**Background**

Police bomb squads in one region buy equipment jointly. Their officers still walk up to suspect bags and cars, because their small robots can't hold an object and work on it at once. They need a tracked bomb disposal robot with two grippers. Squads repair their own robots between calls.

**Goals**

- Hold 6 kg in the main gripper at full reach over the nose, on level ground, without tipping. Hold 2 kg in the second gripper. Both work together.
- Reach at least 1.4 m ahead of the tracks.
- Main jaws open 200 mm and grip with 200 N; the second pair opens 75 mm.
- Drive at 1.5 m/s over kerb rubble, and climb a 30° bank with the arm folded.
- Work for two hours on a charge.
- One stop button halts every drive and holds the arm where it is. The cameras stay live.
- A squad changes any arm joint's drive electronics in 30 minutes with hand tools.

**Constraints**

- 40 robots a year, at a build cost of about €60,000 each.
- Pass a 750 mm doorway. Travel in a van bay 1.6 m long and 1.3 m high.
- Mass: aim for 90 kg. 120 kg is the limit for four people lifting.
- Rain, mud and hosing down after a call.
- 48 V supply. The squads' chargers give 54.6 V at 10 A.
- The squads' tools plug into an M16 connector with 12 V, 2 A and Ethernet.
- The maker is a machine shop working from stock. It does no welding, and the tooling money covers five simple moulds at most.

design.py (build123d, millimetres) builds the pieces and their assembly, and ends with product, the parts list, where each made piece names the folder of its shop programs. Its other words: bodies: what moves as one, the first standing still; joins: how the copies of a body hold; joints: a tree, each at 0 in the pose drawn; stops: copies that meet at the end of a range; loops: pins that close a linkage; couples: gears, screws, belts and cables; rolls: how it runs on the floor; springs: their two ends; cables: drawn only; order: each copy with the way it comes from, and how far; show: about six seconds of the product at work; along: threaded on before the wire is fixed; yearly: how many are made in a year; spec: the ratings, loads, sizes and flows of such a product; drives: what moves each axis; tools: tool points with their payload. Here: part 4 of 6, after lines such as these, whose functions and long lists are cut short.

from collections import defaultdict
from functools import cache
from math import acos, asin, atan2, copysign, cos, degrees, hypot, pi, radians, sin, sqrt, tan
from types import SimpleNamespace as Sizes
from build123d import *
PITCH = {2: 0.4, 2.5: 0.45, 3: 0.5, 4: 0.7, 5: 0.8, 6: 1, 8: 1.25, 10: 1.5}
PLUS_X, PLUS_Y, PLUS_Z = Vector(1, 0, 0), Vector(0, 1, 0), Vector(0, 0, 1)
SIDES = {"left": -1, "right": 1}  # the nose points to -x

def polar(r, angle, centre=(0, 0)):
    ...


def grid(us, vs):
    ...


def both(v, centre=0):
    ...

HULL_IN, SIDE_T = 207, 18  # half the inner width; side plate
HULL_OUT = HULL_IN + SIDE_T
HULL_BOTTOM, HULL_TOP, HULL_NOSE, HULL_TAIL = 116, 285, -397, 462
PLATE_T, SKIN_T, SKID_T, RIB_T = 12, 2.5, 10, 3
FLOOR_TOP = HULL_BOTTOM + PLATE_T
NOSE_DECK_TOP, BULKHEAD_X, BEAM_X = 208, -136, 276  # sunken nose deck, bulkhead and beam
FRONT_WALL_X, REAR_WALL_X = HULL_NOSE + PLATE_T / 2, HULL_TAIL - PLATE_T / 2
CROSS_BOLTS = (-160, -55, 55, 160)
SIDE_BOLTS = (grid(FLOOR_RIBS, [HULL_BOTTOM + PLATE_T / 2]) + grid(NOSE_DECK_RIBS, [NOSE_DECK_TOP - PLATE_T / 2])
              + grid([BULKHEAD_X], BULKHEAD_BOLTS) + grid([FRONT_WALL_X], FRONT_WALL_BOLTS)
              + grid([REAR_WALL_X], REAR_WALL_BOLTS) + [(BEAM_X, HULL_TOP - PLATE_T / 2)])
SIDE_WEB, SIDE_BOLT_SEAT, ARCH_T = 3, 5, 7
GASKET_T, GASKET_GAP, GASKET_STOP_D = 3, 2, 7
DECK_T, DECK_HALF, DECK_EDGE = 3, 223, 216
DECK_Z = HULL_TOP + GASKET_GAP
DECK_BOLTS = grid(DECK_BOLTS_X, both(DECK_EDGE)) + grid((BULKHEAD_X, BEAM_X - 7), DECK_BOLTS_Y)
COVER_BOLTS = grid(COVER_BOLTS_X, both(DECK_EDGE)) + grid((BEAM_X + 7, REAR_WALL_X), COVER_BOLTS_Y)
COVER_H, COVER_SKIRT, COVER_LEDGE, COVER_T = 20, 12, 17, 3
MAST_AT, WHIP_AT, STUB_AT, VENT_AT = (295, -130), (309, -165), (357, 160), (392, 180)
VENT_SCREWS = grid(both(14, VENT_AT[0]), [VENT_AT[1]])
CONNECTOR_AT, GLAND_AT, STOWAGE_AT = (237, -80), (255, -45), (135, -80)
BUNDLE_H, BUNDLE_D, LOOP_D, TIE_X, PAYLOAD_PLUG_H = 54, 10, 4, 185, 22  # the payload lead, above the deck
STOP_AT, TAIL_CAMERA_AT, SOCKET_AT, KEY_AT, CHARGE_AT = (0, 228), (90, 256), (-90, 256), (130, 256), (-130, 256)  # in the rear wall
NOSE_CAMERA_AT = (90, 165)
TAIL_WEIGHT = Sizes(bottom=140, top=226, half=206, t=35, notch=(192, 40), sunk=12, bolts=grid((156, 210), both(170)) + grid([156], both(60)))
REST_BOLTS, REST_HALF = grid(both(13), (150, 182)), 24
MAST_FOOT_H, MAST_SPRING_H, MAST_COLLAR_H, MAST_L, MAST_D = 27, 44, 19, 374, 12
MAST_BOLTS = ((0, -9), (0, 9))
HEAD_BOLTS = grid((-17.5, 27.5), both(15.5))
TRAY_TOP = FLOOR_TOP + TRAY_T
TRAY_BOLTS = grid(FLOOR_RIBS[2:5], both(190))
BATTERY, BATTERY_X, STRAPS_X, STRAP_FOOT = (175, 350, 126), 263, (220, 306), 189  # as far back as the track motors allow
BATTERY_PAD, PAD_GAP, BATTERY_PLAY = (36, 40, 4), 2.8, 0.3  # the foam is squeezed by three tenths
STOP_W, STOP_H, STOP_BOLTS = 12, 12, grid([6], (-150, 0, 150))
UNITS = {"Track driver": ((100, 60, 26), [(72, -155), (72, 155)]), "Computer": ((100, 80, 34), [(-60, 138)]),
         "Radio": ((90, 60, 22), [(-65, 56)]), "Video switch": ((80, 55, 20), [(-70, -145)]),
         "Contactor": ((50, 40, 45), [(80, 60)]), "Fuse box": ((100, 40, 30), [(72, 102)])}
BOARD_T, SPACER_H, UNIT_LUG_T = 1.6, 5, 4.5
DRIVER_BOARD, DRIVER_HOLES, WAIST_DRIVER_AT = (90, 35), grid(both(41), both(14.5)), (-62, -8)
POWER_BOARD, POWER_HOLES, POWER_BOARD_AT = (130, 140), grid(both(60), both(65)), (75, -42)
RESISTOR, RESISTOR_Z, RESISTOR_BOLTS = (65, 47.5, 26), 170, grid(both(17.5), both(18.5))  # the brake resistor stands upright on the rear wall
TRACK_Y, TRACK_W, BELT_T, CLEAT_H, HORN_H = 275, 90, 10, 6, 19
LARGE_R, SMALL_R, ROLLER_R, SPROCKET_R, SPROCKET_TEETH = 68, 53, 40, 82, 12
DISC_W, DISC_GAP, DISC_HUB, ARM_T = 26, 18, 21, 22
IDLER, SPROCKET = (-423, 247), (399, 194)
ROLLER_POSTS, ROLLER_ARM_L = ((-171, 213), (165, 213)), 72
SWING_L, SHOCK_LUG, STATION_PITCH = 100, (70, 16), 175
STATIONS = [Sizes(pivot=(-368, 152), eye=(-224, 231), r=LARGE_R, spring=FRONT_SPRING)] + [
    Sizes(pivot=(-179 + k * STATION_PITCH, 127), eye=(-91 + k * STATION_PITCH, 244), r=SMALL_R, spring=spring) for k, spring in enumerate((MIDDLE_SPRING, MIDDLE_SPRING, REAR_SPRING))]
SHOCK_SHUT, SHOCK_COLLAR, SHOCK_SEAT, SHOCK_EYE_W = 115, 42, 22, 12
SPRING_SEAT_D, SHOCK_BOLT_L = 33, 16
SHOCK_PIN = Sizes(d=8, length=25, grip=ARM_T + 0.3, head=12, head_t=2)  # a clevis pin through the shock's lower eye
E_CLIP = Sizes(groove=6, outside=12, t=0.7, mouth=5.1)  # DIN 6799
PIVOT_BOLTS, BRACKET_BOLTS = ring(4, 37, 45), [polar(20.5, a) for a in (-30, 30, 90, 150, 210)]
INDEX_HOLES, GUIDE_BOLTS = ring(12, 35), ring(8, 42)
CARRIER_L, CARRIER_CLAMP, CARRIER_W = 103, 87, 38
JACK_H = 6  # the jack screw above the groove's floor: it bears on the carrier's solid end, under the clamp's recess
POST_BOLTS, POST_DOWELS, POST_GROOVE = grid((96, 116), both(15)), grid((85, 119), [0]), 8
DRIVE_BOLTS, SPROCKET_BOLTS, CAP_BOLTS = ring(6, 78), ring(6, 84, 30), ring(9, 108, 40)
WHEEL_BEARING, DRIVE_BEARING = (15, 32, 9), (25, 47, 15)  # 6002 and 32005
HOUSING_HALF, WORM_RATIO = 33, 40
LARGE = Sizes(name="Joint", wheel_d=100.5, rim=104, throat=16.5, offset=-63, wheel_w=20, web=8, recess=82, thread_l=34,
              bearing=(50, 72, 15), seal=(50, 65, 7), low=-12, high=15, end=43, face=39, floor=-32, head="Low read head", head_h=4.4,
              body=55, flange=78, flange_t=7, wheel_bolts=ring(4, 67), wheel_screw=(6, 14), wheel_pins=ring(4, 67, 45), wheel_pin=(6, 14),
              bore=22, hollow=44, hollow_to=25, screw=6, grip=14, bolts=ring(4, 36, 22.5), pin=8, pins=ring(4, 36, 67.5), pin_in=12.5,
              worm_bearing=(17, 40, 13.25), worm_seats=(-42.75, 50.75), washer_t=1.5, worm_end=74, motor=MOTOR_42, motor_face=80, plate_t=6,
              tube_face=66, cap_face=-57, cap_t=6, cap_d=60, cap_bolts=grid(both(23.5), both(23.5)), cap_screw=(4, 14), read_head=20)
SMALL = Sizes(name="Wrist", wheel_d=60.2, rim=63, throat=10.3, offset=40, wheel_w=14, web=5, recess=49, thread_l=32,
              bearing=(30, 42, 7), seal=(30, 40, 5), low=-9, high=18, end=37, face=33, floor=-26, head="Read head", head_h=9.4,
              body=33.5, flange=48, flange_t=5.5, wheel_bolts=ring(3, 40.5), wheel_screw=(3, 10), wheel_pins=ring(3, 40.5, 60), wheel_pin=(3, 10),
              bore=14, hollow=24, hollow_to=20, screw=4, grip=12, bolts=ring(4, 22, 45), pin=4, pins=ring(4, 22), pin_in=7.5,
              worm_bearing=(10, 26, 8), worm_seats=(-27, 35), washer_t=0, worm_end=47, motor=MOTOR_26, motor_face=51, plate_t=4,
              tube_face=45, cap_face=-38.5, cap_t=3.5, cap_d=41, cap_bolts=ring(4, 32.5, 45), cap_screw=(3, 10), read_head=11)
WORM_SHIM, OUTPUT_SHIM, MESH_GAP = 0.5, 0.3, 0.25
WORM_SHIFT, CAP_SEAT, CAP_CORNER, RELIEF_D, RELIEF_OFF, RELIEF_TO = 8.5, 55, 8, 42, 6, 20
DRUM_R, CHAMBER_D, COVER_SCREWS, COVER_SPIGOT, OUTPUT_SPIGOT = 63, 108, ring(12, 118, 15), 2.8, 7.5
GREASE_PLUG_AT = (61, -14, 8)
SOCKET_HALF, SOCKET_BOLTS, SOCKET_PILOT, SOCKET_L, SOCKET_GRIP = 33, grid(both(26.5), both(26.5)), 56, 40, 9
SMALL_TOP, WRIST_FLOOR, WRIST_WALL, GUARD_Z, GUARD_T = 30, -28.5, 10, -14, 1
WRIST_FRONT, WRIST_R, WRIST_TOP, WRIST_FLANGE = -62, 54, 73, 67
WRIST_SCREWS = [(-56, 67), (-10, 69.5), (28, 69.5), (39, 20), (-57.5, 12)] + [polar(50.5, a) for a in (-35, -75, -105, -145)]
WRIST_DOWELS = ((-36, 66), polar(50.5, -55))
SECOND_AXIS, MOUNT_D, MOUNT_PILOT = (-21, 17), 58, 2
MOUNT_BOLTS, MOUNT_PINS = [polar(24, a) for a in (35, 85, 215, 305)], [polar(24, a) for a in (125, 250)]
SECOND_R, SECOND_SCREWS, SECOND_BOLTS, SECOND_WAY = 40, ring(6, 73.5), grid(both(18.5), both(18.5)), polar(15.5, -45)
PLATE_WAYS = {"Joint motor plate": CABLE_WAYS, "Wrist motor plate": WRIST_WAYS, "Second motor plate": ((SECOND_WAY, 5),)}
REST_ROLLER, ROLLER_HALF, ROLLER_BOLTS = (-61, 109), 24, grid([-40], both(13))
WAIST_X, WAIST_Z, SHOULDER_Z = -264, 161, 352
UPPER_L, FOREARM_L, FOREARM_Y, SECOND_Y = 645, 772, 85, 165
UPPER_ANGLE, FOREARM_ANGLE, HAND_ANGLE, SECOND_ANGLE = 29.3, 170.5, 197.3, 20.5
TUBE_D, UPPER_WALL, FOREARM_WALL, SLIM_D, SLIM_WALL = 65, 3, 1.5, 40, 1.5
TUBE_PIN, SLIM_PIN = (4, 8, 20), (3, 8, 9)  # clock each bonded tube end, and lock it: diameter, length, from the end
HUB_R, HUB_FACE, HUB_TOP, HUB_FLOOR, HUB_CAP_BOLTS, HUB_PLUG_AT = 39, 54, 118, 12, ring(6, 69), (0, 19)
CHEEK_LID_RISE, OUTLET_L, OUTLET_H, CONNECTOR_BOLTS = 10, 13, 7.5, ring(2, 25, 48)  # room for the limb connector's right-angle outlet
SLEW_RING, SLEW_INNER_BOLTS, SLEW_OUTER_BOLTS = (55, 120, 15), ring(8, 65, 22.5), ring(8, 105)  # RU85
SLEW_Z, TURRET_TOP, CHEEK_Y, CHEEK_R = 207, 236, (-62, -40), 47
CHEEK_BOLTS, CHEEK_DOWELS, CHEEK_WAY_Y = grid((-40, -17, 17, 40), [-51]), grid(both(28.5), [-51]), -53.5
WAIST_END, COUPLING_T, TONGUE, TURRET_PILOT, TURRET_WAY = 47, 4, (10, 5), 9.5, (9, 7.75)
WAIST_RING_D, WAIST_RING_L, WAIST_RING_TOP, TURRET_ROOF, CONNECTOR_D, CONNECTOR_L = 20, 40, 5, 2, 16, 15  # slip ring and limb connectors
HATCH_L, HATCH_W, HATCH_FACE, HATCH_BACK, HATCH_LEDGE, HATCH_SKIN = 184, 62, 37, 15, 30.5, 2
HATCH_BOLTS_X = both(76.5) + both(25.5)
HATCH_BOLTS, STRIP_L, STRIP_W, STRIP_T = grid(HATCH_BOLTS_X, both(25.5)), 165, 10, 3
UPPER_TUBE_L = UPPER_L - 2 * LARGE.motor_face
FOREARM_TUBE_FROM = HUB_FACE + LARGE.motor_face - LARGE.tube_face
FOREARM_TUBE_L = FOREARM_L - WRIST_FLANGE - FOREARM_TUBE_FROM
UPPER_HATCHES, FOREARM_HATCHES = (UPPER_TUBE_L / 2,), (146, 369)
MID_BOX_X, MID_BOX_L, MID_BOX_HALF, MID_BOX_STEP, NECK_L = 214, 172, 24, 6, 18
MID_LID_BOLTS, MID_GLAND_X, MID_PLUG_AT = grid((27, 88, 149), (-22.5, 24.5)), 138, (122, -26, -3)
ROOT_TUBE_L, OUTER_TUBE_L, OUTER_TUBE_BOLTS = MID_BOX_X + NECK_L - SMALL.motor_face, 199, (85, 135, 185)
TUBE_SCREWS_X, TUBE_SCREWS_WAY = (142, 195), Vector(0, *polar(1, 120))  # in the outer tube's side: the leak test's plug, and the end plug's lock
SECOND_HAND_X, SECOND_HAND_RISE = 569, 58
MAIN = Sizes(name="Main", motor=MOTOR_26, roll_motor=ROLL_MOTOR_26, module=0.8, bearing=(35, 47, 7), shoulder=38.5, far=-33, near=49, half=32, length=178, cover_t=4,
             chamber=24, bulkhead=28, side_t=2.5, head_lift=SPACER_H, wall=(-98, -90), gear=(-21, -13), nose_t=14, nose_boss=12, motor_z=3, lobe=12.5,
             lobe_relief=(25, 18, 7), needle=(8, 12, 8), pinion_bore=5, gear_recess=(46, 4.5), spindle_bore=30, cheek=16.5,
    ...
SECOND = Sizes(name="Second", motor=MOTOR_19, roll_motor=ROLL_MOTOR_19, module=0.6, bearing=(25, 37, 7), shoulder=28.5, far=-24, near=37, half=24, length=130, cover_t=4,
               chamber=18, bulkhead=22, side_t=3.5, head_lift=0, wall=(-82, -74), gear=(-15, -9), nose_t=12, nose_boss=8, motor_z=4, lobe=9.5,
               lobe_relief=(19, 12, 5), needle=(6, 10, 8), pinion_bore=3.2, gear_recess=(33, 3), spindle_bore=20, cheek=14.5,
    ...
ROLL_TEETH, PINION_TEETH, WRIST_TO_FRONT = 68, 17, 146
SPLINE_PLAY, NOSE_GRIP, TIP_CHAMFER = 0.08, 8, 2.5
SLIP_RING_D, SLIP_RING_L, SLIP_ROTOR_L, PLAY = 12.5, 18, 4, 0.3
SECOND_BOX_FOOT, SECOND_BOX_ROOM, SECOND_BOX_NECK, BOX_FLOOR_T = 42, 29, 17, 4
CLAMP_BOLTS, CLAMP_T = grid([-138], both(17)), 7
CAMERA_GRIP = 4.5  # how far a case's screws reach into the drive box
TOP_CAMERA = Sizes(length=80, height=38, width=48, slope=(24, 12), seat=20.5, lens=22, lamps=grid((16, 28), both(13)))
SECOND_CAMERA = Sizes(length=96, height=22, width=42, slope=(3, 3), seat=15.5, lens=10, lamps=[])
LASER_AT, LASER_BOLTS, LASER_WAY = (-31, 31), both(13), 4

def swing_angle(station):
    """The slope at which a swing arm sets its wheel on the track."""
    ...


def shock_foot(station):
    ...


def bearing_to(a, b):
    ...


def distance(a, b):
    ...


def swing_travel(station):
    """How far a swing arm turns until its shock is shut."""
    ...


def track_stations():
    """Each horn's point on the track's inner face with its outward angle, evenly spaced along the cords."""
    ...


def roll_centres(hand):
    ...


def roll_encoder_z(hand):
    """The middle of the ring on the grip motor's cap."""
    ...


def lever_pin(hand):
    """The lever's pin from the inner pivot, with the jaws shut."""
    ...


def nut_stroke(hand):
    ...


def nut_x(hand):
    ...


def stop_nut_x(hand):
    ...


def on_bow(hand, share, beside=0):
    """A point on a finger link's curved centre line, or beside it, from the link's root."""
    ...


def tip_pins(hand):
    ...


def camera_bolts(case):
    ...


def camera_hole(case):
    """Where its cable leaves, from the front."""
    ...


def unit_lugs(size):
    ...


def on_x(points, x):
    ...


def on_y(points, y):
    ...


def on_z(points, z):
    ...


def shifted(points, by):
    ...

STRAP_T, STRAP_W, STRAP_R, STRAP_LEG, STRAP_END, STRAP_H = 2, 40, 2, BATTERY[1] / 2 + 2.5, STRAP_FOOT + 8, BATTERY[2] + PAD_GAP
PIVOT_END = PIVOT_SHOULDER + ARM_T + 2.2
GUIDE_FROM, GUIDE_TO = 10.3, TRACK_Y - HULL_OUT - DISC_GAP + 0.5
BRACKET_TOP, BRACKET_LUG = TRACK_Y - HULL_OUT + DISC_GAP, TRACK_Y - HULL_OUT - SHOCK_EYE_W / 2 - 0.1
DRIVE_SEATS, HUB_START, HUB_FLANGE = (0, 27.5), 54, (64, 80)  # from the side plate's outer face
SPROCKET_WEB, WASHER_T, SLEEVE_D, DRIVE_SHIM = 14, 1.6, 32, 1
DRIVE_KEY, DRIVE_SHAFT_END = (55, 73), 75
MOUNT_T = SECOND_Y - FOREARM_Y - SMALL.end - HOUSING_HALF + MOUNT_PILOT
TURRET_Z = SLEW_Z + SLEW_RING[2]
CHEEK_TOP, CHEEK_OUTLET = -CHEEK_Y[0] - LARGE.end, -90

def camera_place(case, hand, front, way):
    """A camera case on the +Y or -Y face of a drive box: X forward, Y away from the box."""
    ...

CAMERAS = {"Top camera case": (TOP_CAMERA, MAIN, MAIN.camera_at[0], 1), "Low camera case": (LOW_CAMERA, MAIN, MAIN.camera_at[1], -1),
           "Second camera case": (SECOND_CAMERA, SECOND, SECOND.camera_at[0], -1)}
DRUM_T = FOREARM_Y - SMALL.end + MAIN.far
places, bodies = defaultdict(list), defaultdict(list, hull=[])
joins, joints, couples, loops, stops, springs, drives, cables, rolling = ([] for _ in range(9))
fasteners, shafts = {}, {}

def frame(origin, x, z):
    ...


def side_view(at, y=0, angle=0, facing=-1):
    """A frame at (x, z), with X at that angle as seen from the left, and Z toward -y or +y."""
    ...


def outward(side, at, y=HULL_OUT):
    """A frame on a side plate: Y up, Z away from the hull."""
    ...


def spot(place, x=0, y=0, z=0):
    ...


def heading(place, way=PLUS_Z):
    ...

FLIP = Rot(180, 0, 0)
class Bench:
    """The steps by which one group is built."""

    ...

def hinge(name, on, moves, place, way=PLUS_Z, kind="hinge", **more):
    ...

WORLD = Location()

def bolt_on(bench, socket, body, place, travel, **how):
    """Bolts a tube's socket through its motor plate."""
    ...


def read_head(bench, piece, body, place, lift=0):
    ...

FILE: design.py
def worm_gear(bench, gear, joint, motor, place, case, output, shaft_angle, cover, plate, socket):
    """Puts shaft, wheel and worm into a housing. case and output are the bodies of housing and shaft."""
    size, side, width = gear.name, gear.offset / abs(gear.offset), gear.bearing[2]
    shaft_place, shim = place * Rot(0, 0, shaft_angle), "Joint shim" if gear is LARGE else "Output shim"
    shaft_bench = Bench(f"{joint} shaft")
    shaft = shafts[joint] = shaft_bench.put("Waist shaft" if joint == "waist" else f"{size} shaft", output, shaft_place)
    wheel = shaft_bench.put(f"{size} wheel", output, shaft_place, travel=60)
    shaft_bench.screws(*gear.wheel_screw, output, shaft_place, on_z(gear.wheel_bolts, gear.web / 2))
    shaft_bench.spring_pins(*gear.wheel_pin, output, shaft_place, on_z(gear.wheel_pins, 0.5 - gear.web / 2 - gear.flange_t), [shaft, wheel])
    shaft_bench.put(f"{size} encoder ring", output, shaft_place * Pos(0, 0, gear.low - width), -PLUS_Z, 10, join=(shaft, "glue"))
    if gear is LARGE:  # the shims behind both cups set the mesh and the bearings' preload
        bench.put(shim, case, place * Pos(0, 0, gear.low - width - OUTPUT_SHIM), travel=65)
    else:
        read_head(bench, gear.head, case, place * Pos(0, -gear.read_head, gear.floor))
    bench.bearing(f"{size} bearing", place * Pos(0, 0, gear.low - width), output, case, travel=65)
    bench.mount(shaft_bench, heading(place), 70)
    cover_bench = Bench(f"{joint} cover")
    lid = cover_bench.put(cover, case, place)
    cover_bench.put(shim, case, place * Pos(0, 0, gear.high + width), -PLUS_Z, 20)
    cover_bench.bearing(f"{size} bearing", place * Pos(0, 0, gear.high + width) * FLIP, output, case)
    cover_bench.put(f"{size} seal", case, place * Pos(0, 0, gear.face - gear.seal[2]), travel=12, join=(lid, "press"))
    if gear is LARGE:
        cover_bench.put("Cover O-ring", case, place * Pos(0, 0, HOUSING_HALF - 0.75), -PLUS_Z, 20)
    bench.mount(cover_bench, heading(place), 45)

    rotor, (far, near), worm_w = f"{joint} worm", gear.worm_seats, gear.worm_bearing[2]
    axis = place * frame((0, gear.offset, 0), -PLUS_Y * side, PLUS_X)
    cap_place, far_place = place * frame((gear.cap_face, gear.offset, 0), PLUS_Y, -PLUS_X), axis * Pos(0, 0, far - worm_w)
    if gear is LARGE:  # the worm passes the wheel in the relief, and moves sideways into mesh; the cap then brings its far bearing
        worm = bench.put("Joint worm", rotor, axis, path=[heading(axis, -PLUS_X * WORM_SHIFT), heading(axis, -PLUS_Z * (DRUM_R + gear.worm_end + 5))])
        bench.put("Support washer", rotor, axis * Pos(0, 0, near - gear.washer_t), travel=30)  # these widen the worm's shoulders to what its bearings need
        bench.bearing("Joint worm bearing", axis * Pos(0, 0, near + worm_w) * FLIP, rotor, case, -PLUS_Z, 30)
        bench.put("Support washer", rotor, axis * Pos(0, 0, far), -PLUS_Z, 45)
        cap = Bench(f"{joint} worm cap")
        cap.put("Joint worm cap", case, cap_place)
        cap.put("Joint worm shim", case, far_place * Pos(0, 0, -WORM_SHIM), travel=20)
        cap.bearing("Joint worm bearing", far_place, rotor, case)
        bench.mount(cap, heading(cap_place), 35)
    else:  # the cylindrical worm is screwed through the mesh
        worm = bench.put("Wrist worm", rotor, axis, travel=gear.tube_face - far + worm_w + 5)
        bench.bearing("Wrist worm bearing", far_place, rotor, case, -PLUS_Z, 45)
        bench.bearing("Wrist worm bearing", axis * Pos(0, 0, near + worm_w) * FLIP, rotor, case, -PLUS_Z, 30)
        bench.put("Wrist worm shim", case, far_place * Pos(0, 0, -WORM_SHIM), -PLUS_Z, 30)
        bench.put("Wrist worm cap", case, cap_place, travel=35)
    bench.screws(*gear.cap_screw, case, cap_place, on_z(gear.cap_bolts, gear.cap_t), kind="flat")

    motor_bench, plate_place = Bench(f"{joint} motor"), axis * Pos(0, 0, gear.tube_face)
    motor_plate = motor_bench.put(plate, case, plate_place)
    lining = WRIST_WALL if joint == "wrist" else 0  # these bushes reach on through the housing's wall
    for (x, y), d in PLATE_WAYS[plate]:
        motor_bench.bush(d, gear.plate_t + 4 + lining, case, plate_place * Pos(x, -side * y, -2 - lining), motor_plate)
    face = axis * Pos(0, 0, gear.motor_face) * FLIP
    stator, shaft_end = motor_bench.put(f"{motor} gearmotor", case, face, -PLUS_Z, 80, also=[(f"{motor} gearmotor shaft", rotor, face)])
    wall = gear.motor_face - gear.tube_face + 2
    motor_bench.screws(gear.motor.screw, 16 if gear is LARGE else 10, case, plate_place, on_z(gear.motor.holes, wall / 2 - 2), -PLUS_Z)
    bench.mount(motor_bench, heading(axis), 40)
    if socket:
        socket = bolt_on(bench, socket, case, plate_place, gear.motor.length + 15)
    else:
        bench.screws(5, 12, case, plate_place, on_z(SOCKET_BOLTS, gear.plate_t))

    case_moves = joint in ("shoulder", "second pitch")
    hinge(joint, *((output, case) if case_moves else (case, output)), place, range=RANGES[joint])
    hinge(rotor, case, rotor, axis)
    couples.append({"follows": rotor, "drive": joint, "ratio": side * WORM_RATIO * (-1 if case_moves else 1), "between": [worm, wheel], "unit": True})
    drives.append({"joint": joint, "by": [stator, shaft_end], **RATINGS[joint]})
    return socket


def joint_unit(joint, motor, place, case, output, shaft_angle, on_tube=True):
    """The gear unit that waist, shoulder and elbow share. The waist's has no socket, and the screws of its output cover pass through the nose deck."""
    bench, blind = Bench(f"{joint} unit"), Bench(f"{joint} blind cover")
    bench.put("Joint housing", case, place)
    socket = worm_gear(bench, LARGE, joint, motor, place, case, output, shaft_angle, "Output cover", "Joint motor plate", "Tube socket" if on_tube else None)
    if on_tube:
        bench.screws(3, 10, case, place, on_z(COVER_SCREWS, LARGE.face - 3.2))
    blind.put("Blind cover", case, place)
    blind.put("Cover O-ring", case, place * Pos(0, 0, 0.75 - HOUSING_HALF), travel=10)
    read_head(blind, LARGE.head, case, place * Pos(0, LARGE.read_head, LARGE.floor))
    bench.mount(blind, heading(place, -PLUS_Z), 20)
    bench.screws(3, 10, case, place, on_z(COVER_SCREWS, 3.2 - LARGE.face), -PLUS_Z)
    bench.screws(6, 8, case, place, [GREASE_PLUG_AT], PLUS_X, sunk=5)
    return bench, socket


RANGES = {"waist": [-180, 180], "shoulder": [-4, 151], "elbow": [-30, 150], "wrist": [-162, 108], "second pitch": [-30, 170]}
# Motor torque x gearhead (80%) x large worm (50%), small worm (45%), spur gears (95%) or lead screw (30%), within the ratings of gearheads and worm sets.
# The drivers limit the peaks, and set the grips' force by the motor current, in steps of 2 mA. The grips have no brake: their lead screws lock themselves.
RATINGS = {"waist": {"rated": 114, "peak": 220, "speed": 20, "brake": True}, "shoulder": {"rated": 412, "peak": 570, "speed": 11.1, "brake": True},
           "elbow": {"rated": 226, "peak": 390, "speed": 12.6, "brake": True}, "wrist": {"rated": 40, "peak": 65, "speed": 25, "brake": True},
           "second pitch": {"rated": 40, "peak": 65, "speed": 25, "brake": True},
           "main roll": {"rated": 15, "peak": 22, "speed": 45, "brake": True}, "main grip": {"rated": 4500, "peak": 4900, "speed": 1.25},
           "second roll": {"rated": 4, "peak": 6, "speed": 60, "brake": True}, "second grip": {"rated": 1100, "peak": 1200, "speed": 1.6},
           "sprocket": {"rated": 28, "peak": 56, "speed": 1125, "brake": True}}

WAIST = Pos(WAIST_X, 0, WAIST_Z)
TURRET, CHEEK = Pos(WAIST_X, 0, TURRET_Z), side_view((WAIST_X, SHOULDER_Z), -LARGE.end)
SHOULDER = side_view((WAIST_X, SHOULDER_Z), 0, UPPER_ANGLE)
ELBOW_AT = polar(UPPER_L, UPPER_ANGLE, (WAIST_X, SHOULDER_Z))
ELBOW = side_view(ELBOW_AT, 0, UPPER_ANGLE + 180, 1)
FOREARM = side_view(ELBOW_AT, FOREARM_Y, FOREARM_ANGLE + 180)
WRIST = FOREARM * Pos(-FOREARM_L, -SMALL.offset)
SECOND_PITCH = WRIST * Pos(*SECOND_AXIS, FOREARM_Y - SECOND_Y) * Rot(0, 0, SECOND_ANGLE - FOREARM_ANGLE + 180)
HAND_TURN = HAND_ANGLE - FOREARM_ANGLE + 180
MAIN_HAND = WRIST * Pos(0, 0, FOREARM_Y) * Rot(0, 0, HAND_TURN) * frame((WRIST_TO_FRONT, 0, 0), PLUS_Z, PLUS_X)
SECOND_HAND = SECOND_PITCH * frame((SECOND_HAND_X, SMALL.offset + MID_BOX_STEP + SECOND_HAND_RISE, 0), PLUS_Z, PLUS_X)
UPPER_TUBE = SHOULDER * Pos(LARGE.motor_face, LARGE.offset)
FOREARM_TUBE = side_view(ELBOW_AT, FOREARM_Y, FOREARM_ANGLE) * Pos(FOREARM_TUBE_FROM, 0)
MID_BOX = SECOND_PITCH * Pos(MID_BOX_X, SMALL.offset)


# ---------------------------------------------------------------- hull
def wall_place(x):
    return frame((x - PLATE_T / 2, 0, 0), PLUS_Z, PLUS_X)


def build_hull(line):
    line.put("Floor", "hull", Pos(0, 0, HULL_BOTTOM))
    fit_tray(line)
    line.put("Front wall", "hull", wall_place(FRONT_WALL_X), -PLUS_Z)
    line.screws(5, 16, "hull", WORLD, on_x(grid(CROSS_BOLTS, [HULL_BOTTOM + PLATE_T / 2]), HULL_NOSE + 6), -PLUS_X)
    line.put("Rear wall", "hull", wall_place(REAR_WALL_X))
    line.screws(5, 16, "hull", WORLD, on_x(grid(CROSS_BOLTS, [HULL_BOTTOM + PLATE_T / 2]), HULL_TAIL - 6), PLUS_X)

    nose, _ = joint_unit("waist", "Waist", WAIST, "hull", "turret", 0, on_tube=False)
    deck, slew = Pos(WAIST_X, 0, NOSE_DECK_TOP - PLATE_T), Pos(WAIST_X, 0, SLEW_Z)
    nose.put("Nose deck", "hull", deck)
    nose.screws(3, 16, "hull", deck, on_z(COVER_SCREWS, PLATE_T - 5))
    nose.bearing("Slewing ring", slew, "turret", "hull")
    nose.screws(5, 16, "hull", slew, on_z(SLEW_OUTER_BOLTS, SLEW_RING[2] - 5.4))
    nose.put("Bulkhead", "hull", wall_place(BULKHEAD_X), travel=130)
    nose.screws(5, 16, "hull", WORLD, on_x(grid(CROSS_BOLTS, [NOSE_DECK_TOP - PLATE_T / 2]), BULKHEAD_X), PLUS_X)
    line.mount(nose, PLUS_Z, 180)
    line.screws(5, 16, "hull", WORLD, on_z(grid([FRONT_WALL_X], CROSS_BOLTS), NOSE_DECK_TOP - 6))
    for name, side in SIDES.items():
        plate = side_view((0, 0), side * HULL_IN)
        line.put(f"{name.capitalize()} side plate", "hull", plate, -PLUS_Z * side)
        line.screws(5, 16, "hull", plate, on_z(SIDE_BOLTS[:-1], -side * SIDE_BOLT_SEAT), -PLUS_Z * side)
    rest = side_view((HULL_NOSE, 0))
    line.put("Arm rest", "hull", rest, -PLUS_X)
    line.screws(5, 20, "hull", rest, [(-10, z, y) for y, z in REST_BOLTS], -PLUS_X)


def fit_tray(line):
    line.put("Equipment tray", "hull", Pos(0, 0, FLOOR_TOP))
    line.screws(4, 10, "hull", WORLD, on_z(TRAY_BOLTS, TRAY_TOP))
    for piece, (size, spots) in UNITS.items():
        for at in spots:
            line.put(piece, "hull", Pos(*at, TRAY_TOP))
            line.screws(3, 8, "hull", Pos(*at, TRAY_TOP), on_z(unit_lugs(size), UNIT_LUG_T))
    for piece, at, holes, d in (("Power board", POWER_BOARD_AT, POWER_HOLES, 3), ("Driver board", WAIST_DRIVER_AT, DRIVER_HOLES, 2)):
        for point in shifted(holes, at):
            line.put(f"Spacer M{d}", "hull", Pos(*point, TRAY_TOP), travel=10)
        line.put(piece, "hull", Pos(*at, TRAY_TOP + SPACER_H))
        line.screws(d, 10, "hull", Pos(*at, TRAY_TOP + SPACER_H), on_z(holes, BOARD_T))
    for turn in (0, 180):
        stop = Pos(BATTERY_X, 0, TRAY_TOP) * Rot(0, 0, turn) * Pos(BATTERY[0] / 2 + BATTERY_PLAY, 0)
        line.put("Battery stop", "hull", stop)
        line.screws(4, 10, "hull", stop, on_z(STOP_BOLTS, STOP_H - 5.5))


RESISTOR_PLACE = frame((HULL_TAIL - PLATE_T, 0, RESISTOR_Z), PLUS_Z, -PLUS_X)


def fit_battery(line):
    line.put("Brake resistor", "hull", RESISTOR_PLACE, path=[[-30, 0, 0], [0, 0, 160]])
    line.screws(4, 10, "hull", RESISTOR_PLACE, on_z(RESISTOR_BOLTS, 3.5))
    line.put("Battery", "hull", Pos(BATTERY_X, 0, TRAY_TOP), travel=170)
    for x in STRAPS_X:
        bench, strap = Bench(f"battery strap {x}"), Pos(x, 0, TRAY_TOP) * Rot(0, 0, 90)
        hoop = bench.put("Battery strap", "hull", strap)
        for y in both(BATTERY[1] / 2 - BATTERY_PAD[1] / 2 - 3):
            bench.put("Battery pad", "hull", Pos(x, y, TRAY_TOP + BATTERY[2] + PAD_GAP / 2), -PLUS_Z, 10, join=(hoop, "glue"))
        line.mount(bench, PLUS_Z, 170)
        line.screws(4, 6, "hull", strap, on_z(grid(both(STRAP_FOOT), both(10)), STRAP_T))
    line.put("Deck beam", "hull", Pos(BEAM_X, 0, HULL_TOP - PLATE_T))
    for side in SIDES.values():
        line.screws(5, 16, "hull", WORLD, on_y(SIDE_BOLTS[-1:], side * (HULL_IN + SIDE_BOLT_SEAT)), PLUS_Y * side)


def close_hull(line):
    deck = Pos(0, 0, DECK_Z)
    line.put("Camera", "hull", frame((HULL_NOSE, *NOSE_CAMERA_AT), PLUS_Y, -PLUS_X))
    for piece, at in (("Stop button", STOP_AT), ("Camera", TAIL_CAMERA_AT), ("Tether socket", SOCKET_AT), ("Key switch", KEY_AT), ("Charge socket", CHARGE_AT)):
        line.put(piece, "hull", frame((HULL_TAIL, *at), PLUS_Y, PLUS_X), travel=45)
    tail = frame((HULL_TAIL, 0, 0), PLUS_Z, PLUS_X)
    line.put("Tail weight", "hull", tail)
    line.screws(6, 30, "hull", tail, on_z(TAIL_WEIGHT.bolts, TAIL_WEIGHT.t - TAIL_WEIGHT.sunk), sunk=TAIL_WEIGHT.sunk)
    line.put("Deck gasket", "hull", Pos(0, 0, HULL_TOP + (GASKET_GAP - GASKET_T) / 2))
    line.several("Gasket stop", "hull", WORLD, on_z(DECK_BOLTS + COVER_BOLTS, HULL_TOP))
    line.put("Deck", "hull", deck)
    line.screws(4, 12, "hull", deck, on_z(DECK_BOLTS, DECK_T), kind="flat")
    for piece, at in (("Small gland", GLAND_AT), ("Elbow connector", CONNECTOR_AT), ("Plug stowage", STOWAGE_AT), ("Payload plug", STOWAGE_AT)):
        line.put(piece, "hull", deck * Pos(*at, DECK_T))
    line.put("Cable tie", "hull", deck * frame((TIE_X, CONNECTOR_AT[1], DECK_T + BUNDLE_H), PLUS_Y, PLUS_X), in_place="tied")
    cover, foot = Bench("rear cover"), deck * Pos(*MAST_AT, COVER_LEDGE)
    hood = cover.put("Rear cover", "hull", deck)
    cover.bush(5, COVER_T, "hull", foot * Pos(0, 0, -COVER_T), hood)
    cover.put("Mast foot", "hull", foot)
    cover.screws(4, 10, "hull", foot, on_z(MAST_BOLTS, -COVER_T), -PLUS_Z)
    line.mount(cover, PLUS_Z)
    line.screws(4, 16, "hull", deck, on_z(COVER_BOLTS, 7))
    for piece, at, z in (("Whip antenna", WHIP_AT, COVER_LEDGE), ("Stub antenna", STUB_AT, COVER_H), ("Vent", VENT_AT, COVER_H)):
        line.put(piece, "hull", deck * Pos(*at, z))
    line.screws(3, 5, "hull", deck, on_z(VENT_SCREWS, COVER_H))
    spring = foot * Pos(0, 0, MAST_FOOT_H)
    tube = spring * Pos(0, 0, MAST_SPRING_H + 8)
    head = tube * Pos(0, 0, MAST_L)
    line.put("Mast spring", "hull", spring)
    collar = line.put("Mast collar", "hull", spring * Pos(0, 0, MAST_SPRING_H))
    pole = line.put("Mast tube", "hull", tube * Rot(0, -90, 0), PLUS_X, join=(collar, "glue"))
    line.bush(8, 3, "hull", head, line.put("Mast head", "hull", head, join=(pole, "glue")))
    line.put("Camera", "hull", head * frame((-21, 0, 12.5), PLUS_Y, -PLUS_X))
    line.put("Mast lid", "hull", head * Pos(0, 0, 23))
    line.screws(3, 8, "hull", head, on_z(HEAD_BOLTS, 26), kind="flat")


# ---------------------------------------------------------------- running gear
def fit_disc(bench, name, disc, half):
    moulding, place, cap = Bench(f"disc {len(places['Hub sleeve']) + 1}"), half * Pos(0, 0, DISC_GAP), half * Pos(0, 0, DISC_GAP + DISC_HUB)
    sleeve = moulding.put("Hub sleeve", name, place)
    wheel = moulding.put(disc, name, place, join=(sleeve, "overmould"))
    bench.mount(moulding, heading(half), 40)
    bench.put("End cap", name, cap, travel=12)
    bench.screws(6, 16, name, cap, [(0, 0, 5)], kind="flat")
    return wheel


def wheel_axle(bench, name, carrier, place, side):
    """An axle in two bearings in its carrier's eye; gives the places of its inner and outer disc."""
    halves = [side_view((place.position.X, place.position.Z), place.position.Y, 12 * len(places["Axle"]), way * side) for way in (-1, 1)]
    bench.put("Axle", name, halves[1], travel=60)
    for half in halves:
        bench.bearing("Wheel bearing", half * Pos(0, 0, ARM_T / 2 - WHEEL_BEARING[2]), name, carrier, travel=45)
    hinge(name, carrier, name, side_view((place.position.X, place.position.Z), place.position.Y))
    return halves


def twin_wheel(bench, name, disc, place, side):
    return name, [fit_disc(bench, name, disc, half) for half in wheel_axle(bench, name, "hull", place, side)]


def suspension(line, side_name, side, number, station):
    arm, body, rod, wheel = (f"{side_name} {part} {number}" for part in ("swing arm", "shock", "shock rod", "road wheel"))
    pivot, bracket, y = outward(side, station.pivot), outward(side, station.eye), side * TRACK_Y
    line.put("Pivot", "hull", pivot)
    line.screws(5, 16, "hull", pivot, on_z(PIVOT_BOLTS, 5))
    line.put("Shock bracket", "hull", bracket)
    line.screws(5, 12, "hull", bracket, on_z(BRACKET_BOLTS, 3))

    shock, foot, upright = Bench(body), shock_foot(station), Rot(-90, 0, 0)
    lean = bearing_to(foot, station.eye) - 90
    top, bottom = side_view(station.eye, y, lean), side_view(foot, y, lean)
    tube, *_ = shock.put("Shock body", body, top, PLUS_Y, also=[
        ("Shock rod", rod, bottom), ("Shock collar", body, top * Pos(0, -SHOCK_COLLAR) * upright), ("Shock knob", body, top * Pos(-33, -7) * upright)])
    coil = shock.put(station.spring.name, "hull", bottom * Pos(0, SHOCK_SEAT) * upright, -PLUS_Z, 80)
    rod_end = shock.put("Shock rod end", rod, bottom, -PLUS_Y, 20)
    line.steps += [{"group": shock.name, "steps": shock.steps}, {"put": ["@" + shock.name], "path": [heading(top, -PLUS_Y * 30), heading(WORLD, PLUS_Y * side * 60)]}]
    line.put("Shock bolt", "hull", bracket * Pos(0, 0, BRACKET_LUG), travel=SHOCK_BOLT_L + 14)

    bench, place, disc = Bench(arm), side_view(station.pivot, y, swing_angle(station)), "Large disc" if station.r == LARGE_R else "Small disc"
    lever = bench.put("Swing arm", arm, place)
    for half in (place, place * FLIP):
        bench.put("Flanged bush", arm, half * Pos(0, 0, ARM_T / 2), travel=15, join=(lever, "press"))
    if station is STATIONS[0]:
        guide = Bench(f"{side_name} guide wheel")
        guide.put("Guide hub", guide.name, pivot)
        guide.put("Guide disc", guide.name, pivot * Pos(0, 0, GUIDE_TO))
        guide.screws(3, 8, guide.name, pivot, on_z(GUIDE_BOLTS, GUIDE_TO + 2))
        bench.mount(guide, -PLUS_Y * side, 20)
        hinge(guide.name, "hull", guide.name, pivot)
    inner, outer = wheel_axle(bench, wheel, arm, place * Pos(SWING_L, 0), side)
    twins = [fit_disc(bench, wheel, disc, inner)]
    line.mount(bench, PLUS_Y * side, 100, turn={"at": spot(place), "axis": heading(place), "angle": -60})
    cheek = side_view(foot, y, swing_angle(station) + 90, side) * Pos(0, 0, ARM_T / 2)
    pin = line.put("Shock pin", arm, cheek, travel=SHOCK_PIN.length + 3)
    line.put("E-clip", arm, cheek * Pos(0, 0, -SHOCK_PIN.grip - E_CLIP.t), -PLUS_X, join=(pin, "snap"))  # from below, between the arm and the inner disc
    twins.append(fit_disc(line, wheel, disc, outer))
    line.put("End cap", "hull", pivot * Pos(0, 0, PIVOT_END), travel=12)
    line.screws(6, 16, "hull", pivot, [(0, 0, PIVOT_END + 5)], kind="flat")

    hinge(arm, "hull", arm, place, range=[0, round(swing_travel(station), 1)])
    hinge(body, "hull", body, top)
    hinge(rod, body, rod, top, PLUS_Y, "slide", range=[0, round(distance(foot, station.eye) - SHOCK_SHUT, 1)])
    loops.append({"between": [rod, arm], "at": spot(bottom), "axis": heading(bottom)})
    springs.append({"copy": coil, "from": [rod, spot(bottom, y=SHOCK_SEAT)], "to": [body, spot(top, y=-SHOCK_COLLAR)]})
    stops.append({"joint": arm, "at": round(swing_travel(station), 1), "between": [tube, rod_end]})
    return wheel, twins


def track_drive(line, side_name, side):
    wheel, face = f"{side_name} sprocket", outward(side, SPROCKET)
    turned_face = side_view(SPROCKET, side * HULL_OUT, track_stations()[0][1], side)
    flange = Pos(0, 0, -SIDE_T)
    stator, rotor = line.put("Track gearmotor", "hull", face * flange, path=[heading(face, -PLUS_Z * 32), [-60, 0, 0], [0, 0, 150]],
                             also=[("Track gearmotor shaft", wheel, turned_face * flange)])
    bench = Bench(f"{side_name} drive")
    housing = bench.put("Drive housing", "hull", face)
    bench.bearing("Drive bearing", face * Pos(0, 0, DRIVE_SEATS[0] + DRIVE_BEARING[2]) * FLIP, wheel, "hull")
    shaft = bench.put("Drive shaft", wheel, turned_face, -PLUS_Z, 85)
    bench.put("Seal sleeve", wheel, turned_face * Pos(0, 0, -DRIVE_SEATS[1]), travel=65)
    bench.put("Drive shim", wheel, turned_face * Pos(0, 0, DRIVE_SEATS[1] - DRIVE_SHIM), travel=55)
    bench.bearing("Drive bearing", face * Pos(0, 0, DRIVE_SEATS[1]), wheel, "hull", travel=55)
    bench.put("Seal sleeve", wheel, turned_face)
    bench.put("Drive seal", "hull", face * Pos(0, 0, 45), travel=35, join=(housing, "press"))
    bench.put("Key", wheel, turned_face * frame((DRIVE_BEARING[0] / 2 - 4, 0, sum(DRIVE_KEY) / 2), PLUS_Z, PLUS_X), travel=10, join=(shaft, "press"))
    line.mount(bench, PLUS_Y * side)
    line.screws(6, 40, "hull", face, on_z(DRIVE_BOLTS, 8))
    sprocket, middle = Bench(wheel), turned_face * Pos(0, 0, TRACK_Y - HULL_OUT)
    sprocket.put("Drive hub", wheel, turned_face)
    halves = [sprocket.put("Sprocket half", wheel, middle, -PLUS_Z, 50), sprocket.put("Sprocket half", wheel, middle * FLIP)]
    for point in on_z(SPROCKET_BOLTS, -SPROCKET_WEB - WASHER_T):
        sprocket.put("Sprocket washer", wheel, middle * Pos(point), -PLUS_Z, 35)
    sprocket.screws(6, 40, wheel, middle, on_z(SPROCKET_BOLTS, -SPROCKET_WEB - WASHER_T), -PLUS_Z)
    line.mount(sprocket, PLUS_Y * side, 100)
    line.put("Shaft washer", wheel, turned_face * Pos(0, 0, DRIVE_SHAFT_END + 1), travel=25)
    line.screws(8, 20, wheel, turned_face, [(0, 0, DRIVE_SHAFT_END + 4)])
    line.put("Hub cap", wheel, turned_face * Pos(0, 0, HUB_FLANGE[1]), travel=20)
    line.screws(4, 12, wheel, turned_face, on_z(CAP_BOLTS, HUB_FLANGE[1] + 4))
    hinge(wheel, "hull", wheel, side_view(SPROCKET, side * TRACK_Y))
    drives.append({"joint": wheel, "by": [stator, rotor], **RATINGS["sprocket"]})
    return wheel, halves


def running_gear(line, side_name, side):
    post = side_view(IDLER, side * HULL_OUT, 0, side)
    bench = Bench(f"{side_name} idler post")
    bench.dowels(6, 16, "hull", post, on_z(POST_DOWELS, -8), bench.put("Idler post", "hull", post), -PLUS_Z)
    line.mount(bench, PLUS_Y * side)
    line.screws(6, 30, "hull", post, on_z(POST_BOLTS, -SIDE_T), -PLUS_Z)
    carrier = post * Pos(0, 0, TRACK_Y - HULL_OUT)
    line.screws(6, 30, "hull", carrier, [(CARRIER_L + 30, 0, JACK_H - ARM_T / 2)], PLUS_X, "hex")  # the jack screw, for a spanner from the side
    sprocket, halves = track_drive(line, side_name, side)
    road_wheels = [suspension(line, side_name, side, k + 1, station) for k, station in reversed(list(enumerate(STATIONS)))]
    bench = Bench(f"{side_name} idler")
    bench.put("Idler carrier", "hull", carrier)
    wheels = road_wheels + [twin_wheel(bench, bench.name, "Large disc", carrier, side)]
    line.mount(bench, -PLUS_X, 130)
    line.put("Carrier washer", "hull", carrier * Pos(CARRIER_CLAMP, 0, -1))
    line.screws(10, 30, "hull", carrier, [(CARRIER_CLAMP, 0, 1)])
    for k, at in enumerate(ROLLER_POSTS):
        bench, arm = Bench(f"{side_name} return roller {k + 1}"), outward(side, at, TRACK_Y)
        bench.put("Roller arm", "hull", arm)
        wheels.append(twin_wheel(bench, bench.name, "Roller disc", arm * Pos(0, ROLLER_ARM_L), side))
        line.put("Roller post", "hull", outward(side, at))
        line.mount(bench, PLUS_Y * side, 100)
        line.screws(4, 65, "hull", arm, on_z(INDEX_HOLES[::2], ARM_T / 2 - 5))
        line.put("Lifting eye", "hull", arm * Pos(0, 0, ARM_T / 2) * Rot(0, 0, -60 * side))
    # Track and cords come as one endless loop, laid on from the side with the idler slack and the outer discs off
    loop = side_view((0, 0), side * TRACK_Y)
    cords = line.put("Track cords", "hull", loop, in_place="wound")
    track = line.put("Track", "hull", loop, join=(cords, "overmould"), in_place="wound")
    rolling.extend([name, *twins] for name, twins in road_wheels[1:3])
    couples.extend({"follows": name, "drive": sprocket, "between": [twins[0], halves[k % 2]], "belt": track} for k, (name, twins) in enumerate(wheels))  # the horns lie in both halves

# ---------------------------------------------------------------- hands
def fingers(bench, hand, palm, grip, roll, nut):
    """Two parallelograms, whose inner links have a lever that the nut moves."""
    size, name, half = hand.name, hand.name.lower(), hand.palm_half
    plate_z, (inner_tip, outer_tip) = half + PLAY + hand.plate_t / 2, tip_pins(hand)
    long_pin, fork_pin, lever_pin_l = {6: (55, 32, 12), 4: (35, 28, 8)}[hand.pin]
    pads = []
    for number, place in ((1, grip), (2, grip * FLIP)):
        crank, link, tip = (f"{name} {part} {number}" for part in ("inner link", "outer link", "fingertip"))
        root = place * Pos(*hand.inner)
        bench.put(f"{size} outer link", link, place * Pos(*hand.outer), PLUS_Y)
        bench.pin(hand.pin, fork_pin, roll, place * Pos(*hand.outer, -fork_pin / 2), [palm])
        finger = Bench(tip)
        jaw = finger.put(f"{size} fingertip", tip, place)
        for z in both(hand.pad_w / 2 + 1) if hand is MAIN else [0]:
            pads.append(finger.put(f"{size} pad", tip, place * Pos(0, 0, z), -PLUS_Y, 10, join=(jaw, "glue")))
        if hand is SECOND:
            finger.put("Spreader pad", tip, place, PLUS_Y, 10, join=(jaw, "glue"))
        bench.mount(finger, heading(place, PLUS_X), 40)
        bench.pin(hand.pin, fork_pin, tip, place * Pos(*outer_tip, -fork_pin / 2), [jaw])
        plates, spacers = [], [on_bow(hand, share) for share in hand.spacers]
        for way in (-1, 1):
            plates.append(bench.put(f"{size} inner link", crank, root * Pos(0, 0, way * plate_z), PLUS_Z * way, 20))
            bench.pin(hand.pin, lever_pin_l, crank, root * Pos(*lever_pin(hand), way * (plate_z + hand.plate_t / 2 - lever_pin_l / 2) - lever_pin_l / 2), plates[-1:], PLUS_Z * way)
            for point in spacers if way < 0 else []:
                bench.put(f"{size} link spacer", crank, root * Pos(*point), travel=2 * half + 5)
            length, kind = (12, "flat") if hand is MAIN else (10, "cap")
            bench.screws(3, length, crank, root, on_z(spacers, way * (plate_z + hand.plate_t / 2)), PLUS_Z * way, kind)
        for at in (hand.inner, inner_tip):
            bench.pin(hand.pin, long_pin, crank, place * Pos(*at, -long_pin / 2), plates)
        hinge(crank, roll, crank, root)
        hinge(link, roll, link, place * Pos(*hand.outer))
        hinge(tip, crank, tip, place * Pos(*inner_tip))
        loops.append({"between": [tip, link], "at": spot(place, *outer_tip), "axis": heading(place)})
        loops.append({"type": "slot", "between": [nut, crank], "at": spot(root, *lever_pin(hand)), "axis": heading(place), "along": heading(place, PLUS_Y)})
    return pads


def roll_head(hand, place):
    """On the drive box's floor, under the ring on the grip's gearmotor."""
    return place * frame((hand.far + BOX_FLOOR_T, 0, roll_encoder_z(hand)), PLUS_Y, PLUS_X)


def fit_hand(bench, hand, place, body, roll_angle):
    """Fills a drive box with its roll and grip drives, and builds the gripper on it."""
    size, name, motor = hand.name, hand.name.lower(), hand.motor
    roll, pinion_body, screw_body, nut_body = (f"{name} {part}" for part in ("roll", "pinion", "lead screw", "grip"))
    spindle_place, beside = place * Rot(0, 0, roll_angle), place * Pos(roll_centres(hand), 0)
    face = beside * Pos(0, 0, -hand.bulkhead)
    read_head(bench, "Read head", body, roll_head(hand, place), hand.head_lift)
    roll_motor = bench.put(f"{size} roll gearmotor", body, face, path=[heading(place, -PLUS_Z * (hand.roll_motor.reach + 0.5)), heading(place, PLUS_X * 40)],
                           also=[(f"{size} roll gearmotor shaft", pinion_body, face)])
    bench.screws(motor.screw, round(4 * motor.screw), body, beside, on_z(motor.holes, -hand.chamber), sunk=hand.chamber)
    pinion = bench.put(f"{size} pinion", pinion_body, beside)  # floats on the spline, between gearmotor and nose

    unit, flange = Bench(f"{name} spindle"), spindle_place * Pos(0, 0, hand.motor_z) * Rot(0, 0, 45)
    spindle = unit.put(f"{size} spindle", roll, spindle_place)
    grip_motor = unit.put(f"{size} grip gearmotor", roll, flange, -PLUS_Z, 50, also=[(f"{size} grip gearmotor shaft", screw_body, spindle_place * Pos(0, 0, hand.motor_z))])
    unit.screws(motor.screw, 10, roll, flange, on_z(motor.holes, 6))
    unit.put(f"{size} roll encoder ring", roll, spindle_place * Pos(0, 0, roll_encoder_z(hand) - 1.5), -PLUS_Z, 10, join=(grip_motor[0], "glue"))
    back = place * Pos(0, 0, hand.motor_z - motor.length - SLIP_ROTOR_L)
    _, stator = unit.put("Slip ring rotor", roll, back * Pos(0, 0, -7.9), -PLUS_Z, 10, join=(grip_motor[0], "glue"), also=[("Slip ring", body, back)])
    unit.bearing(f"{size} roll bearing", place * Pos(0, 0, -hand.nose_boss), roll, body, travel=40)
    front = Bench(f"{name} nose")
    nose = front.put(f"{size} nose", body, place)
    for z in (hand.nose_t - 2 - hand.needle[2], -hand.nose_boss):
        front.put(f"{size} needle bearing", body, beside * Pos(0, 0, z), -PLUS_Z, 30, join=(nose, "press"))
    unit.mount(front, heading(place), 40)
    unit.bearing(f"{size} roll bearing", place * Pos(0, 0, hand.nose_t - hand.bearing[2]), roll, body)
    bench.mount(unit, heading(place), 120)
    joins.append([stator, f"{size} box-1", "glue"])
    bench.screws(hand.screw, 16, body, place, on_z(hand.nose_bolts, NOSE_GRIP))

    grip = spindle_place * frame((0, 0, 0), PLUS_Z, PLUS_Y)
    screw = bench.put(f"{size} lead screw", screw_body, spindle_place, travel=30)
    thrust = spindle_place * Pos(0, 0, hand.collar_to)
    bench.put(f"{size} thrust shaft washer", screw_body, thrust, travel=70, also=[(f"{size} thrust housing washer", roll, thrust * Pos(0, 0, hand.thrust[2] / 2))])
    palm = bench.put(f"{size} palm", roll, grip, PLUS_X, 80)
    bench.screws(*hand.palm_screw, roll, spindle_place, on_z(hand.palm_bolts, hand.palm_seat))
    nut = bench.put(f"{size} nut", nut_body, grip * Pos(nut_x(hand), 0), PLUS_X, 55)
    stop = bench.put(f"Lock nut M{hand.lead_screw}", screw_body, spindle_place * Pos(0, 0, stop_nut_x(hand)), travel=15, join=(screw, "glue"))  # the grip's open stop, set with retaining compound
    pads = fingers(bench, hand, palm, grip, roll, nut_body)

    for piece, (case, owner, front, way) in CAMERAS.items():
        if owner is hand:
            top = place * camera_place(case, hand, front, way)
            bench.bush(8, hand.side_t, body, top * frame((camera_hole(case), -hand.side_t, -12 * way), PLUS_X, PLUS_Y), f"{size} box-1")
            shell = bench.put(piece, body, top, PLUS_Y)
            bench.screws(2.5, round(case.seat + CAMERA_GRIP), body, top, on_y(camera_bolts(case), case.seat), PLUS_Y, sunk=case.height)
            bench.put("Camera", body, top * frame((0, case.lens, 0), PLUS_Y, PLUS_X), travel=30)
            for point in case.lamps:
                bench.put("Infrared lamp", body, top * frame((0, *point), PLUS_Y, PLUS_X), travel=10, join=(shell, "glue"))
            if case is TOP_CAMERA:
                laser = top * frame((*LASER_AT, -case.width / 2), PLUS_X, -PLUS_Z)
                bench.bush(LASER_WAY, 3, body, laser * Pos(0, 0, -3), shell)
                bench.put("Aiming laser", body, laser)
                bench.screws(2.5, 10, body, laser, [(x, 0, 7) for x in LASER_BOLTS])
            if case is SECOND_CAMERA:
                bench.put("Small gland", body, top * frame((-case.length, case.lens, 0), PLUS_Y, -PLUS_X), travel=12)
    if hand is MAIN:
        cover = Bench("main box cover")
        cover.put("Main box cover", body, place)
        cover.put("Cable clamp", body, place * frame((hand.near, 0, CLAMP_BOLTS[0][0]), PLUS_Y, -PLUS_X), travel=10)
        cover.screws(3, 8, body, place, [(hand.near + hand.cover_t - 1.5, y, z) for z, y in CLAMP_BOLTS], PLUS_X)
        bench.mount(cover, heading(place, PLUS_X), 40)
    else:
        bench.put("Second box cover", body, place, PLUS_X)
    bench.screws(3, 8, body, place, [(hand.near + hand.cover_t - 1.5, y, z) for z, y in hand.cover_bolts], PLUS_X)

    stroke = round(nut_stroke(hand), 2)
    hinge(roll, body, roll, place)
    hinge(pinion_body, body, pinion_body, beside)
    hinge(nut_body, roll, nut_body, place, kind="slide", range=[0, stroke])
    hinge(screw_body, roll, screw_body, place)
    couples.append({"follows": pinion_body, "drive": roll, "ratio": -ROLL_TEETH / PINION_TEETH, "between": [pinion, spindle]})
    couples.append({"follows": screw_body, "drive": nut_body, "ratio": -360 / PITCH[hand.lead_screw], "between": [screw, nut]})
    stops.extend([{"joint": nut_body, "at": 0, "between": [pads[0], pads[-1]]}, {"joint": nut_body, "at": stroke, "between": [nut, stop]}])
    drives.extend([{"joint": roll, "by": roll_motor, **RATINGS[roll]}, {"joint": nut_body, "by": grip_motor, **RATINGS[nut_body]}])
    return palm


# ---------------------------------------------------------------- arm
def close_hub(bench, body, place, hub, joint, top, outlet, cover, rise):
    """Bolts and pins a hub to its shaft. The limb's plug stands out through the hub's floor on its slack coil: it is mated there, and goes back with the receptacle, which is not turned."""
    lid, connector = place * Pos(0, 0, top), place * Pos(0, 0, HUB_FLOOR) * Rot(0, 0, outlet)
    bench.screws(6, 20, body, place, on_z(LARGE.bolts, HUB_FLOOR - 6))
    bench.spring_pins(LARGE.pin, 24, body, place, on_z(LARGE.pins, -LARGE.pin_in), [shafts[joint], hub])
    bench.put("Limb connector", body, connector, travel=top + CONNECTOR_L + 3)
    bench.screws(2.5, 6, body, connector, on_z(CONNECTOR_BOLTS, 1.5))
    bench.put(cover, body, lid, travel=20)
    bench.screws(3, 10 + rise, body, lid, on_z(HUB_CAP_BOLTS, rise + 4), kind="flat")
    bench.screws(3, 5, body, lid, on_z([HUB_PLUG_AT], rise + 2))


def pin_tube(bench, body, tube, length, sockets):
    for x, socket in zip((TUBE_PIN[2], length - TUBE_PIN[2]), sockets):
        for y in both(TUBE_D / 2):
            bench.cross_pin(TUBE_PIN, body, tube, x, y, socket)


def driver_on(bench, body, place):
    bench.put("Driver board", body, place, travel=25)
    bench.screws(2, 5, body, place, on_z(DRIVER_HOLES, BOARD_T))


def hatch_board(tube, x, number):
    """The driver in a hatch (0) or its saddle (1). The shoulder's is turned round, toward its motor."""
    board = tube * Pos(x, 0) * (FLIP if number else Location()) * Pos(0, 0, HATCH_LEDGE) * FLIP
    return board * Rot(0, 0, 180) if tube is UPPER_TUBE and number else board


def hatch_pair(bench, body, tube, x, name):
    place = tube * Pos(x, 0)
    for number, piece, half in ((1, "Saddle", place * FLIP), (0, "Hatch", place)):
        shell = Bench(f"{name} {piece.lower()}")
        shell.put(piece, body, half)
        driver_on(shell, body, hatch_board(tube, x, number))
        bench.mount(shell, heading(half), 30)
    bench.screws(3, 60, body, place, on_z(HATCH_BOLTS, HATCH_FACE - 3.5))
    strip = place * frame((0, 0, 0), PLUS_X, PLUS_Y if tube is UPPER_TUBE else -PLUS_Y)
    bench.put("Tube strip", body, strip, travel=10)
    bench.screws(2.5, 5, body, strip, [(screw, 0, TUBE_D / 2 + STRIP_T - 1) for screw in HATCH_BOLTS_X])


def build_upper_arm():
    arm, root = joint_unit("shoulder", "Shoulder", SHOULDER, "upper arm", "turret", -UPPER_ANGLE)
    tube = arm.put("Upper tube", "upper arm", UPPER_TUBE, PLUS_X, 170, join=(root, "glue"))
    elbow, end = joint_unit("elbow", "Elbow", ELBOW, "upper arm", "forearm", UPPER_ANGLE + 180 - FOREARM_ANGLE)
    arm.mount(elbow, heading(UPPER_TUBE, PLUS_X), 170)
    joins.append([tube, end, "glue"])
    pin_tube(arm, "upper arm", UPPER_TUBE, UPPER_TUBE_L, (root, end))
    hatch_pair(arm, "upper arm", UPPER_TUBE, UPPER_HATCHES[0], "upper")
    return arm


def mid_board(number):
    """The driver in the mid box (0) or on its lid (1)."""
    return MID_BOX * Pos(MID_BOX_L / 2, 1) * (Location() if number else FLIP) * Pos(0, 0, 7 - MID_BOX_HALF)


def build_second_arm(housing):
    body, arm = "second arm", Bench("second arm")
    arm.put("Second housing", body, SECOND_PITCH)
    turn = FOREARM_ANGLE - 180 - SECOND_ANGLE
    socket = worm_gear(arm, SMALL, "second pitch", "Pitch", SECOND_PITCH, body, "forearm", turn, "Second cover", "Second motor plate", "Second socket")
    arm.screws(3, 10, body, SECOND_PITCH, on_z(SECOND_SCREWS, SMALL.face), kind="flat")
    mount = SECOND_PITCH * Rot(0, 0, turn) * Pos(0, 0, SMALL.end)
    flange = arm.put("Second mount", "forearm", mount)
    arm.screws(4, 16, "forearm", mount, on_z(SMALL.bolts, MOUNT_T - 5))
    arm.spring_pins(SMALL.pin, 18, "forearm", mount, on_z(SMALL.pins, -SMALL.pin_in), [shafts["second pitch"], flange])
    joins.extend([pin, housing, "press"] for pin in arm.spring_pins(4, 10, "forearm", mount, on_z(MOUNT_PINS, MOUNT_T - 5.5), [flange]))
    inner, outer = SECOND_PITCH * Pos(SMALL.motor_face, SMALL.offset), MID_BOX * Pos(MID_BOX_L - NECK_L, MID_BOX_STEP)
    root = arm.put("Root tube", body, inner, PLUS_X, 90, join=(socket, "glue"))
    arm.cross_pin(SLIM_PIN, body, inner, SLIM_PIN[2], -23, socket)
    box = arm.put("Mid box", body, MID_BOX, PLUS_X, join=(root, "glue"))
    arm.cross_pin(SLIM_PIN, body, inner, ROOT_TUBE_L - SLIM_PIN[2], -22, box)
    driver_on(arm, body, mid_board(0))
    lid = Bench("mid lid")
    lid.put("Mid lid", body, MID_BOX)
    driver_on(lid, body, mid_board(1))
    arm.mount(lid, heading(MID_BOX, -PLUS_Z), 30)
    arm.screws(3, 8, body, MID_BOX, on_z(MID_LID_BOLTS, -MID_BOX_HALF), -PLUS_Z, "flat")
    arm.screws(3, 5, body, MID_BOX, [MID_PLUG_AT], -PLUS_Y)
    arm.put("Small gland", body, MID_BOX * frame((MID_GLAND_X, 28, 0), PLUS_X, PLUS_Y), travel=12)
    tube = arm.put("Outer tube", body, outer, PLUS_X, join=(box, "glue"))
    arm.cross_pin(SLIM_PIN, body, outer, SLIM_PIN[2], -22, box)
    arm.put("Tube plug", body, outer * frame((OUTER_TUBE_L, 0, 0), PLUS_Y, PLUS_X), travel=12, join=(tube, "glue"))
    arm.screws(2.5, 4, body, outer, [PLUS_X * x + TUBE_SCREWS_WAY * SLIM_D / 2 for x in TUBE_SCREWS_X], TUBE_SCREWS_WAY)
    hand = Bench("second hand")
    hand.put("Second box", body, SECOND_HAND)
    fit_hand(hand, SECOND, SECOND_HAND, body, 90)
    arm.mount(hand, heading(outer, PLUS_Y))
    arm.screws(4, 8, body, outer, [(x, SLIM_D / 2 - SLIM_WALL, 0) for x in OUTER_TUBE_BOLTS], -PLUS_Y, sunk=SLIM_D)
    return arm


def build_forearm():
    arm = Bench("forearm")
    housing = arm.put("Wrist housing", "forearm", WRIST)
    arm.mount(build_second_arm(housing), PLUS_Y)
    arm.screws(4, 14, "forearm", WRIST, on_z(shifted(MOUNT_BOLTS, SECOND_AXIS), SMALL.floor))
    arm.put("Cable guard", "forearm", WRIST * Pos(0, 0, GUARD_Z), travel=50, join=(housing, "glue"))
    for point in WRIST_DOWELS:
        arm.pin(3, 10, "forearm", WRIST * Pos(*point, SMALL_TOP - 7.2), [housing])
    socket = worm_gear(arm, SMALL, "wrist", "Pitch", WRIST, "forearm", "hand", HAND_TURN, "Wrist cover", "Wrist motor plate", "Wrist socket")
    arm.screws(3, 10, "forearm", WRIST, on_z(WRIST_SCREWS, SMALL.face), kind="flat")
    bracket = arm.put("Roller bracket", "forearm", WRIST, PLUS_Y)
    arm.screws(4, 10, "forearm", WRIST, on_y(ROLLER_BOLTS, WRIST_TOP + 5), PLUS_Y)
    roller = WRIST * Pos(*REST_ROLLER)
    for name, half in (("left rest roller", roller), ("right rest roller", roller * Rot(0, 180, 0))):
        arm.put("Rest roller", name, half, PLUS_Y)
        hinge(name, "forearm", name, roller)
    arm.pin(6, 55, "forearm", roller * Pos(0, 0, -27.5), [bracket])
    tube = arm.put("Forearm tube", "forearm", FOREARM_TUBE, -PLUS_X, 90, join=(socket, "glue"))
    root = side_view(ELBOW_AT, LARGE.end, FOREARM_ANGLE, 1)
    root_socket = root * frame((HUB_FACE, 0, FOREARM_Y - LARGE.end), PLUS_Y, PLUS_X)
    hub = Bench("elbow hub")
    flange = hub.put("Elbow hub", "forearm", root)
    root_end = bolt_on(hub, "Forearm socket", "forearm", root_socket, 20, join=(tube, "glue"))
    arm.mount(hub, heading(root, -PLUS_X))
    pin_tube(arm, "forearm", FOREARM_TUBE, FOREARM_TUBE_L, (root_end, socket))
    for k, x in enumerate(FOREARM_HATCHES):
        hatch_pair(arm, "forearm", FOREARM_TUBE, x, f"forearm {k + 1}")
    return arm, root, flange


def build_arm(line):
    turret, top = Bench("turret"), TURRET_TOP - TURRET_Z
    base = turret.put("Turret base", "turret", TURRET)
    rings = TURRET * Pos(0, 0, WAIST_RING_TOP - WAIST_RING_L) * FLIP
    turret.put("Waist slip ring", "turret", rings, travel=20, join=(base, "glue"), also=[("Waist slip ring rotor", "hull", rings * Pos(0, 0, -7.9))])
    turret.put("Blanking plug", "turret", TURRET * frame((0, CHEEK_Y[0] + 3, TURRET_WAY[1]), PLUS_X, -PLUS_Y), travel=10, join=(base, "glue"))
    turret.dowels(6, 20, "turret", TURRET, on_z(CHEEK_DOWELS, top - 10), base)
    cheek = turret.put("Turret cheek", "turret", CHEEK, PLUS_Y)
    turret.screws(6, 20, "turret", TURRET, on_z(CHEEK_BOLTS, top - 6), -PLUS_Z)
    line.put("Waist coupling", "turret", WAIST * Pos(0, 0, WAIST_END))
    line.mount(turret, PLUS_Z, 100)
    line.screws(5, 20, "turret", TURRET, on_z(SLEW_INNER_BOLTS, top - 6))
    line.steps += [{"group": (upper := build_upper_arm()).name, "steps": upper.steps}, {"put": ["@" + upper.name], "path": [[0, 16, 0], [0, 0, 500]]}]
    close_hub(line, "turret", CHEEK, cheek, "shoulder", CHEEK_TOP, CHEEK_OUTLET, "Cheek lid", CHEEK_LID_RISE)
    forearm, root, hub = build_forearm()
    line.mount(forearm, PLUS_Y, 16)
    close_hub(line, "forearm", root, hub, "elbow", HUB_TOP - LARGE.end, 0, "Hub lid", 0)
    drum = WRIST * Rot(0, 0, HAND_TURN) * Pos(0, 0, SMALL.end)
    spacer = line.put("Wrist drum", "hand", drum)
    line.bush(11, DRUM_T + 4, "hand", drum, spacer)
    box = line.put("Main box", "hand", MAIN_HAND, PLUS_X)
    line.screws(4, 30, "hand", drum, on_z(SMALL.bolts, DRUM_T + 4))
    line.spring_pins(SMALL.pin, 26, "hand", drum, on_z(SMALL.pins, -SMALL.pin_in), [shafts["wrist"], spacer, box])
    fit_hand(line, MAIN, MAIN_HAND, "hand", 0)


line = Bench("robot")
build_hull(line)
for side_name, side in SIDES.items():
    running_gear(line, side_name, side)
fit_battery(line)
close_hull(line)
build_arm(line)

# ================================================================ cables
def via(body, place, *points):
    return [(body, (place * Pos(p)).position) for p in points]
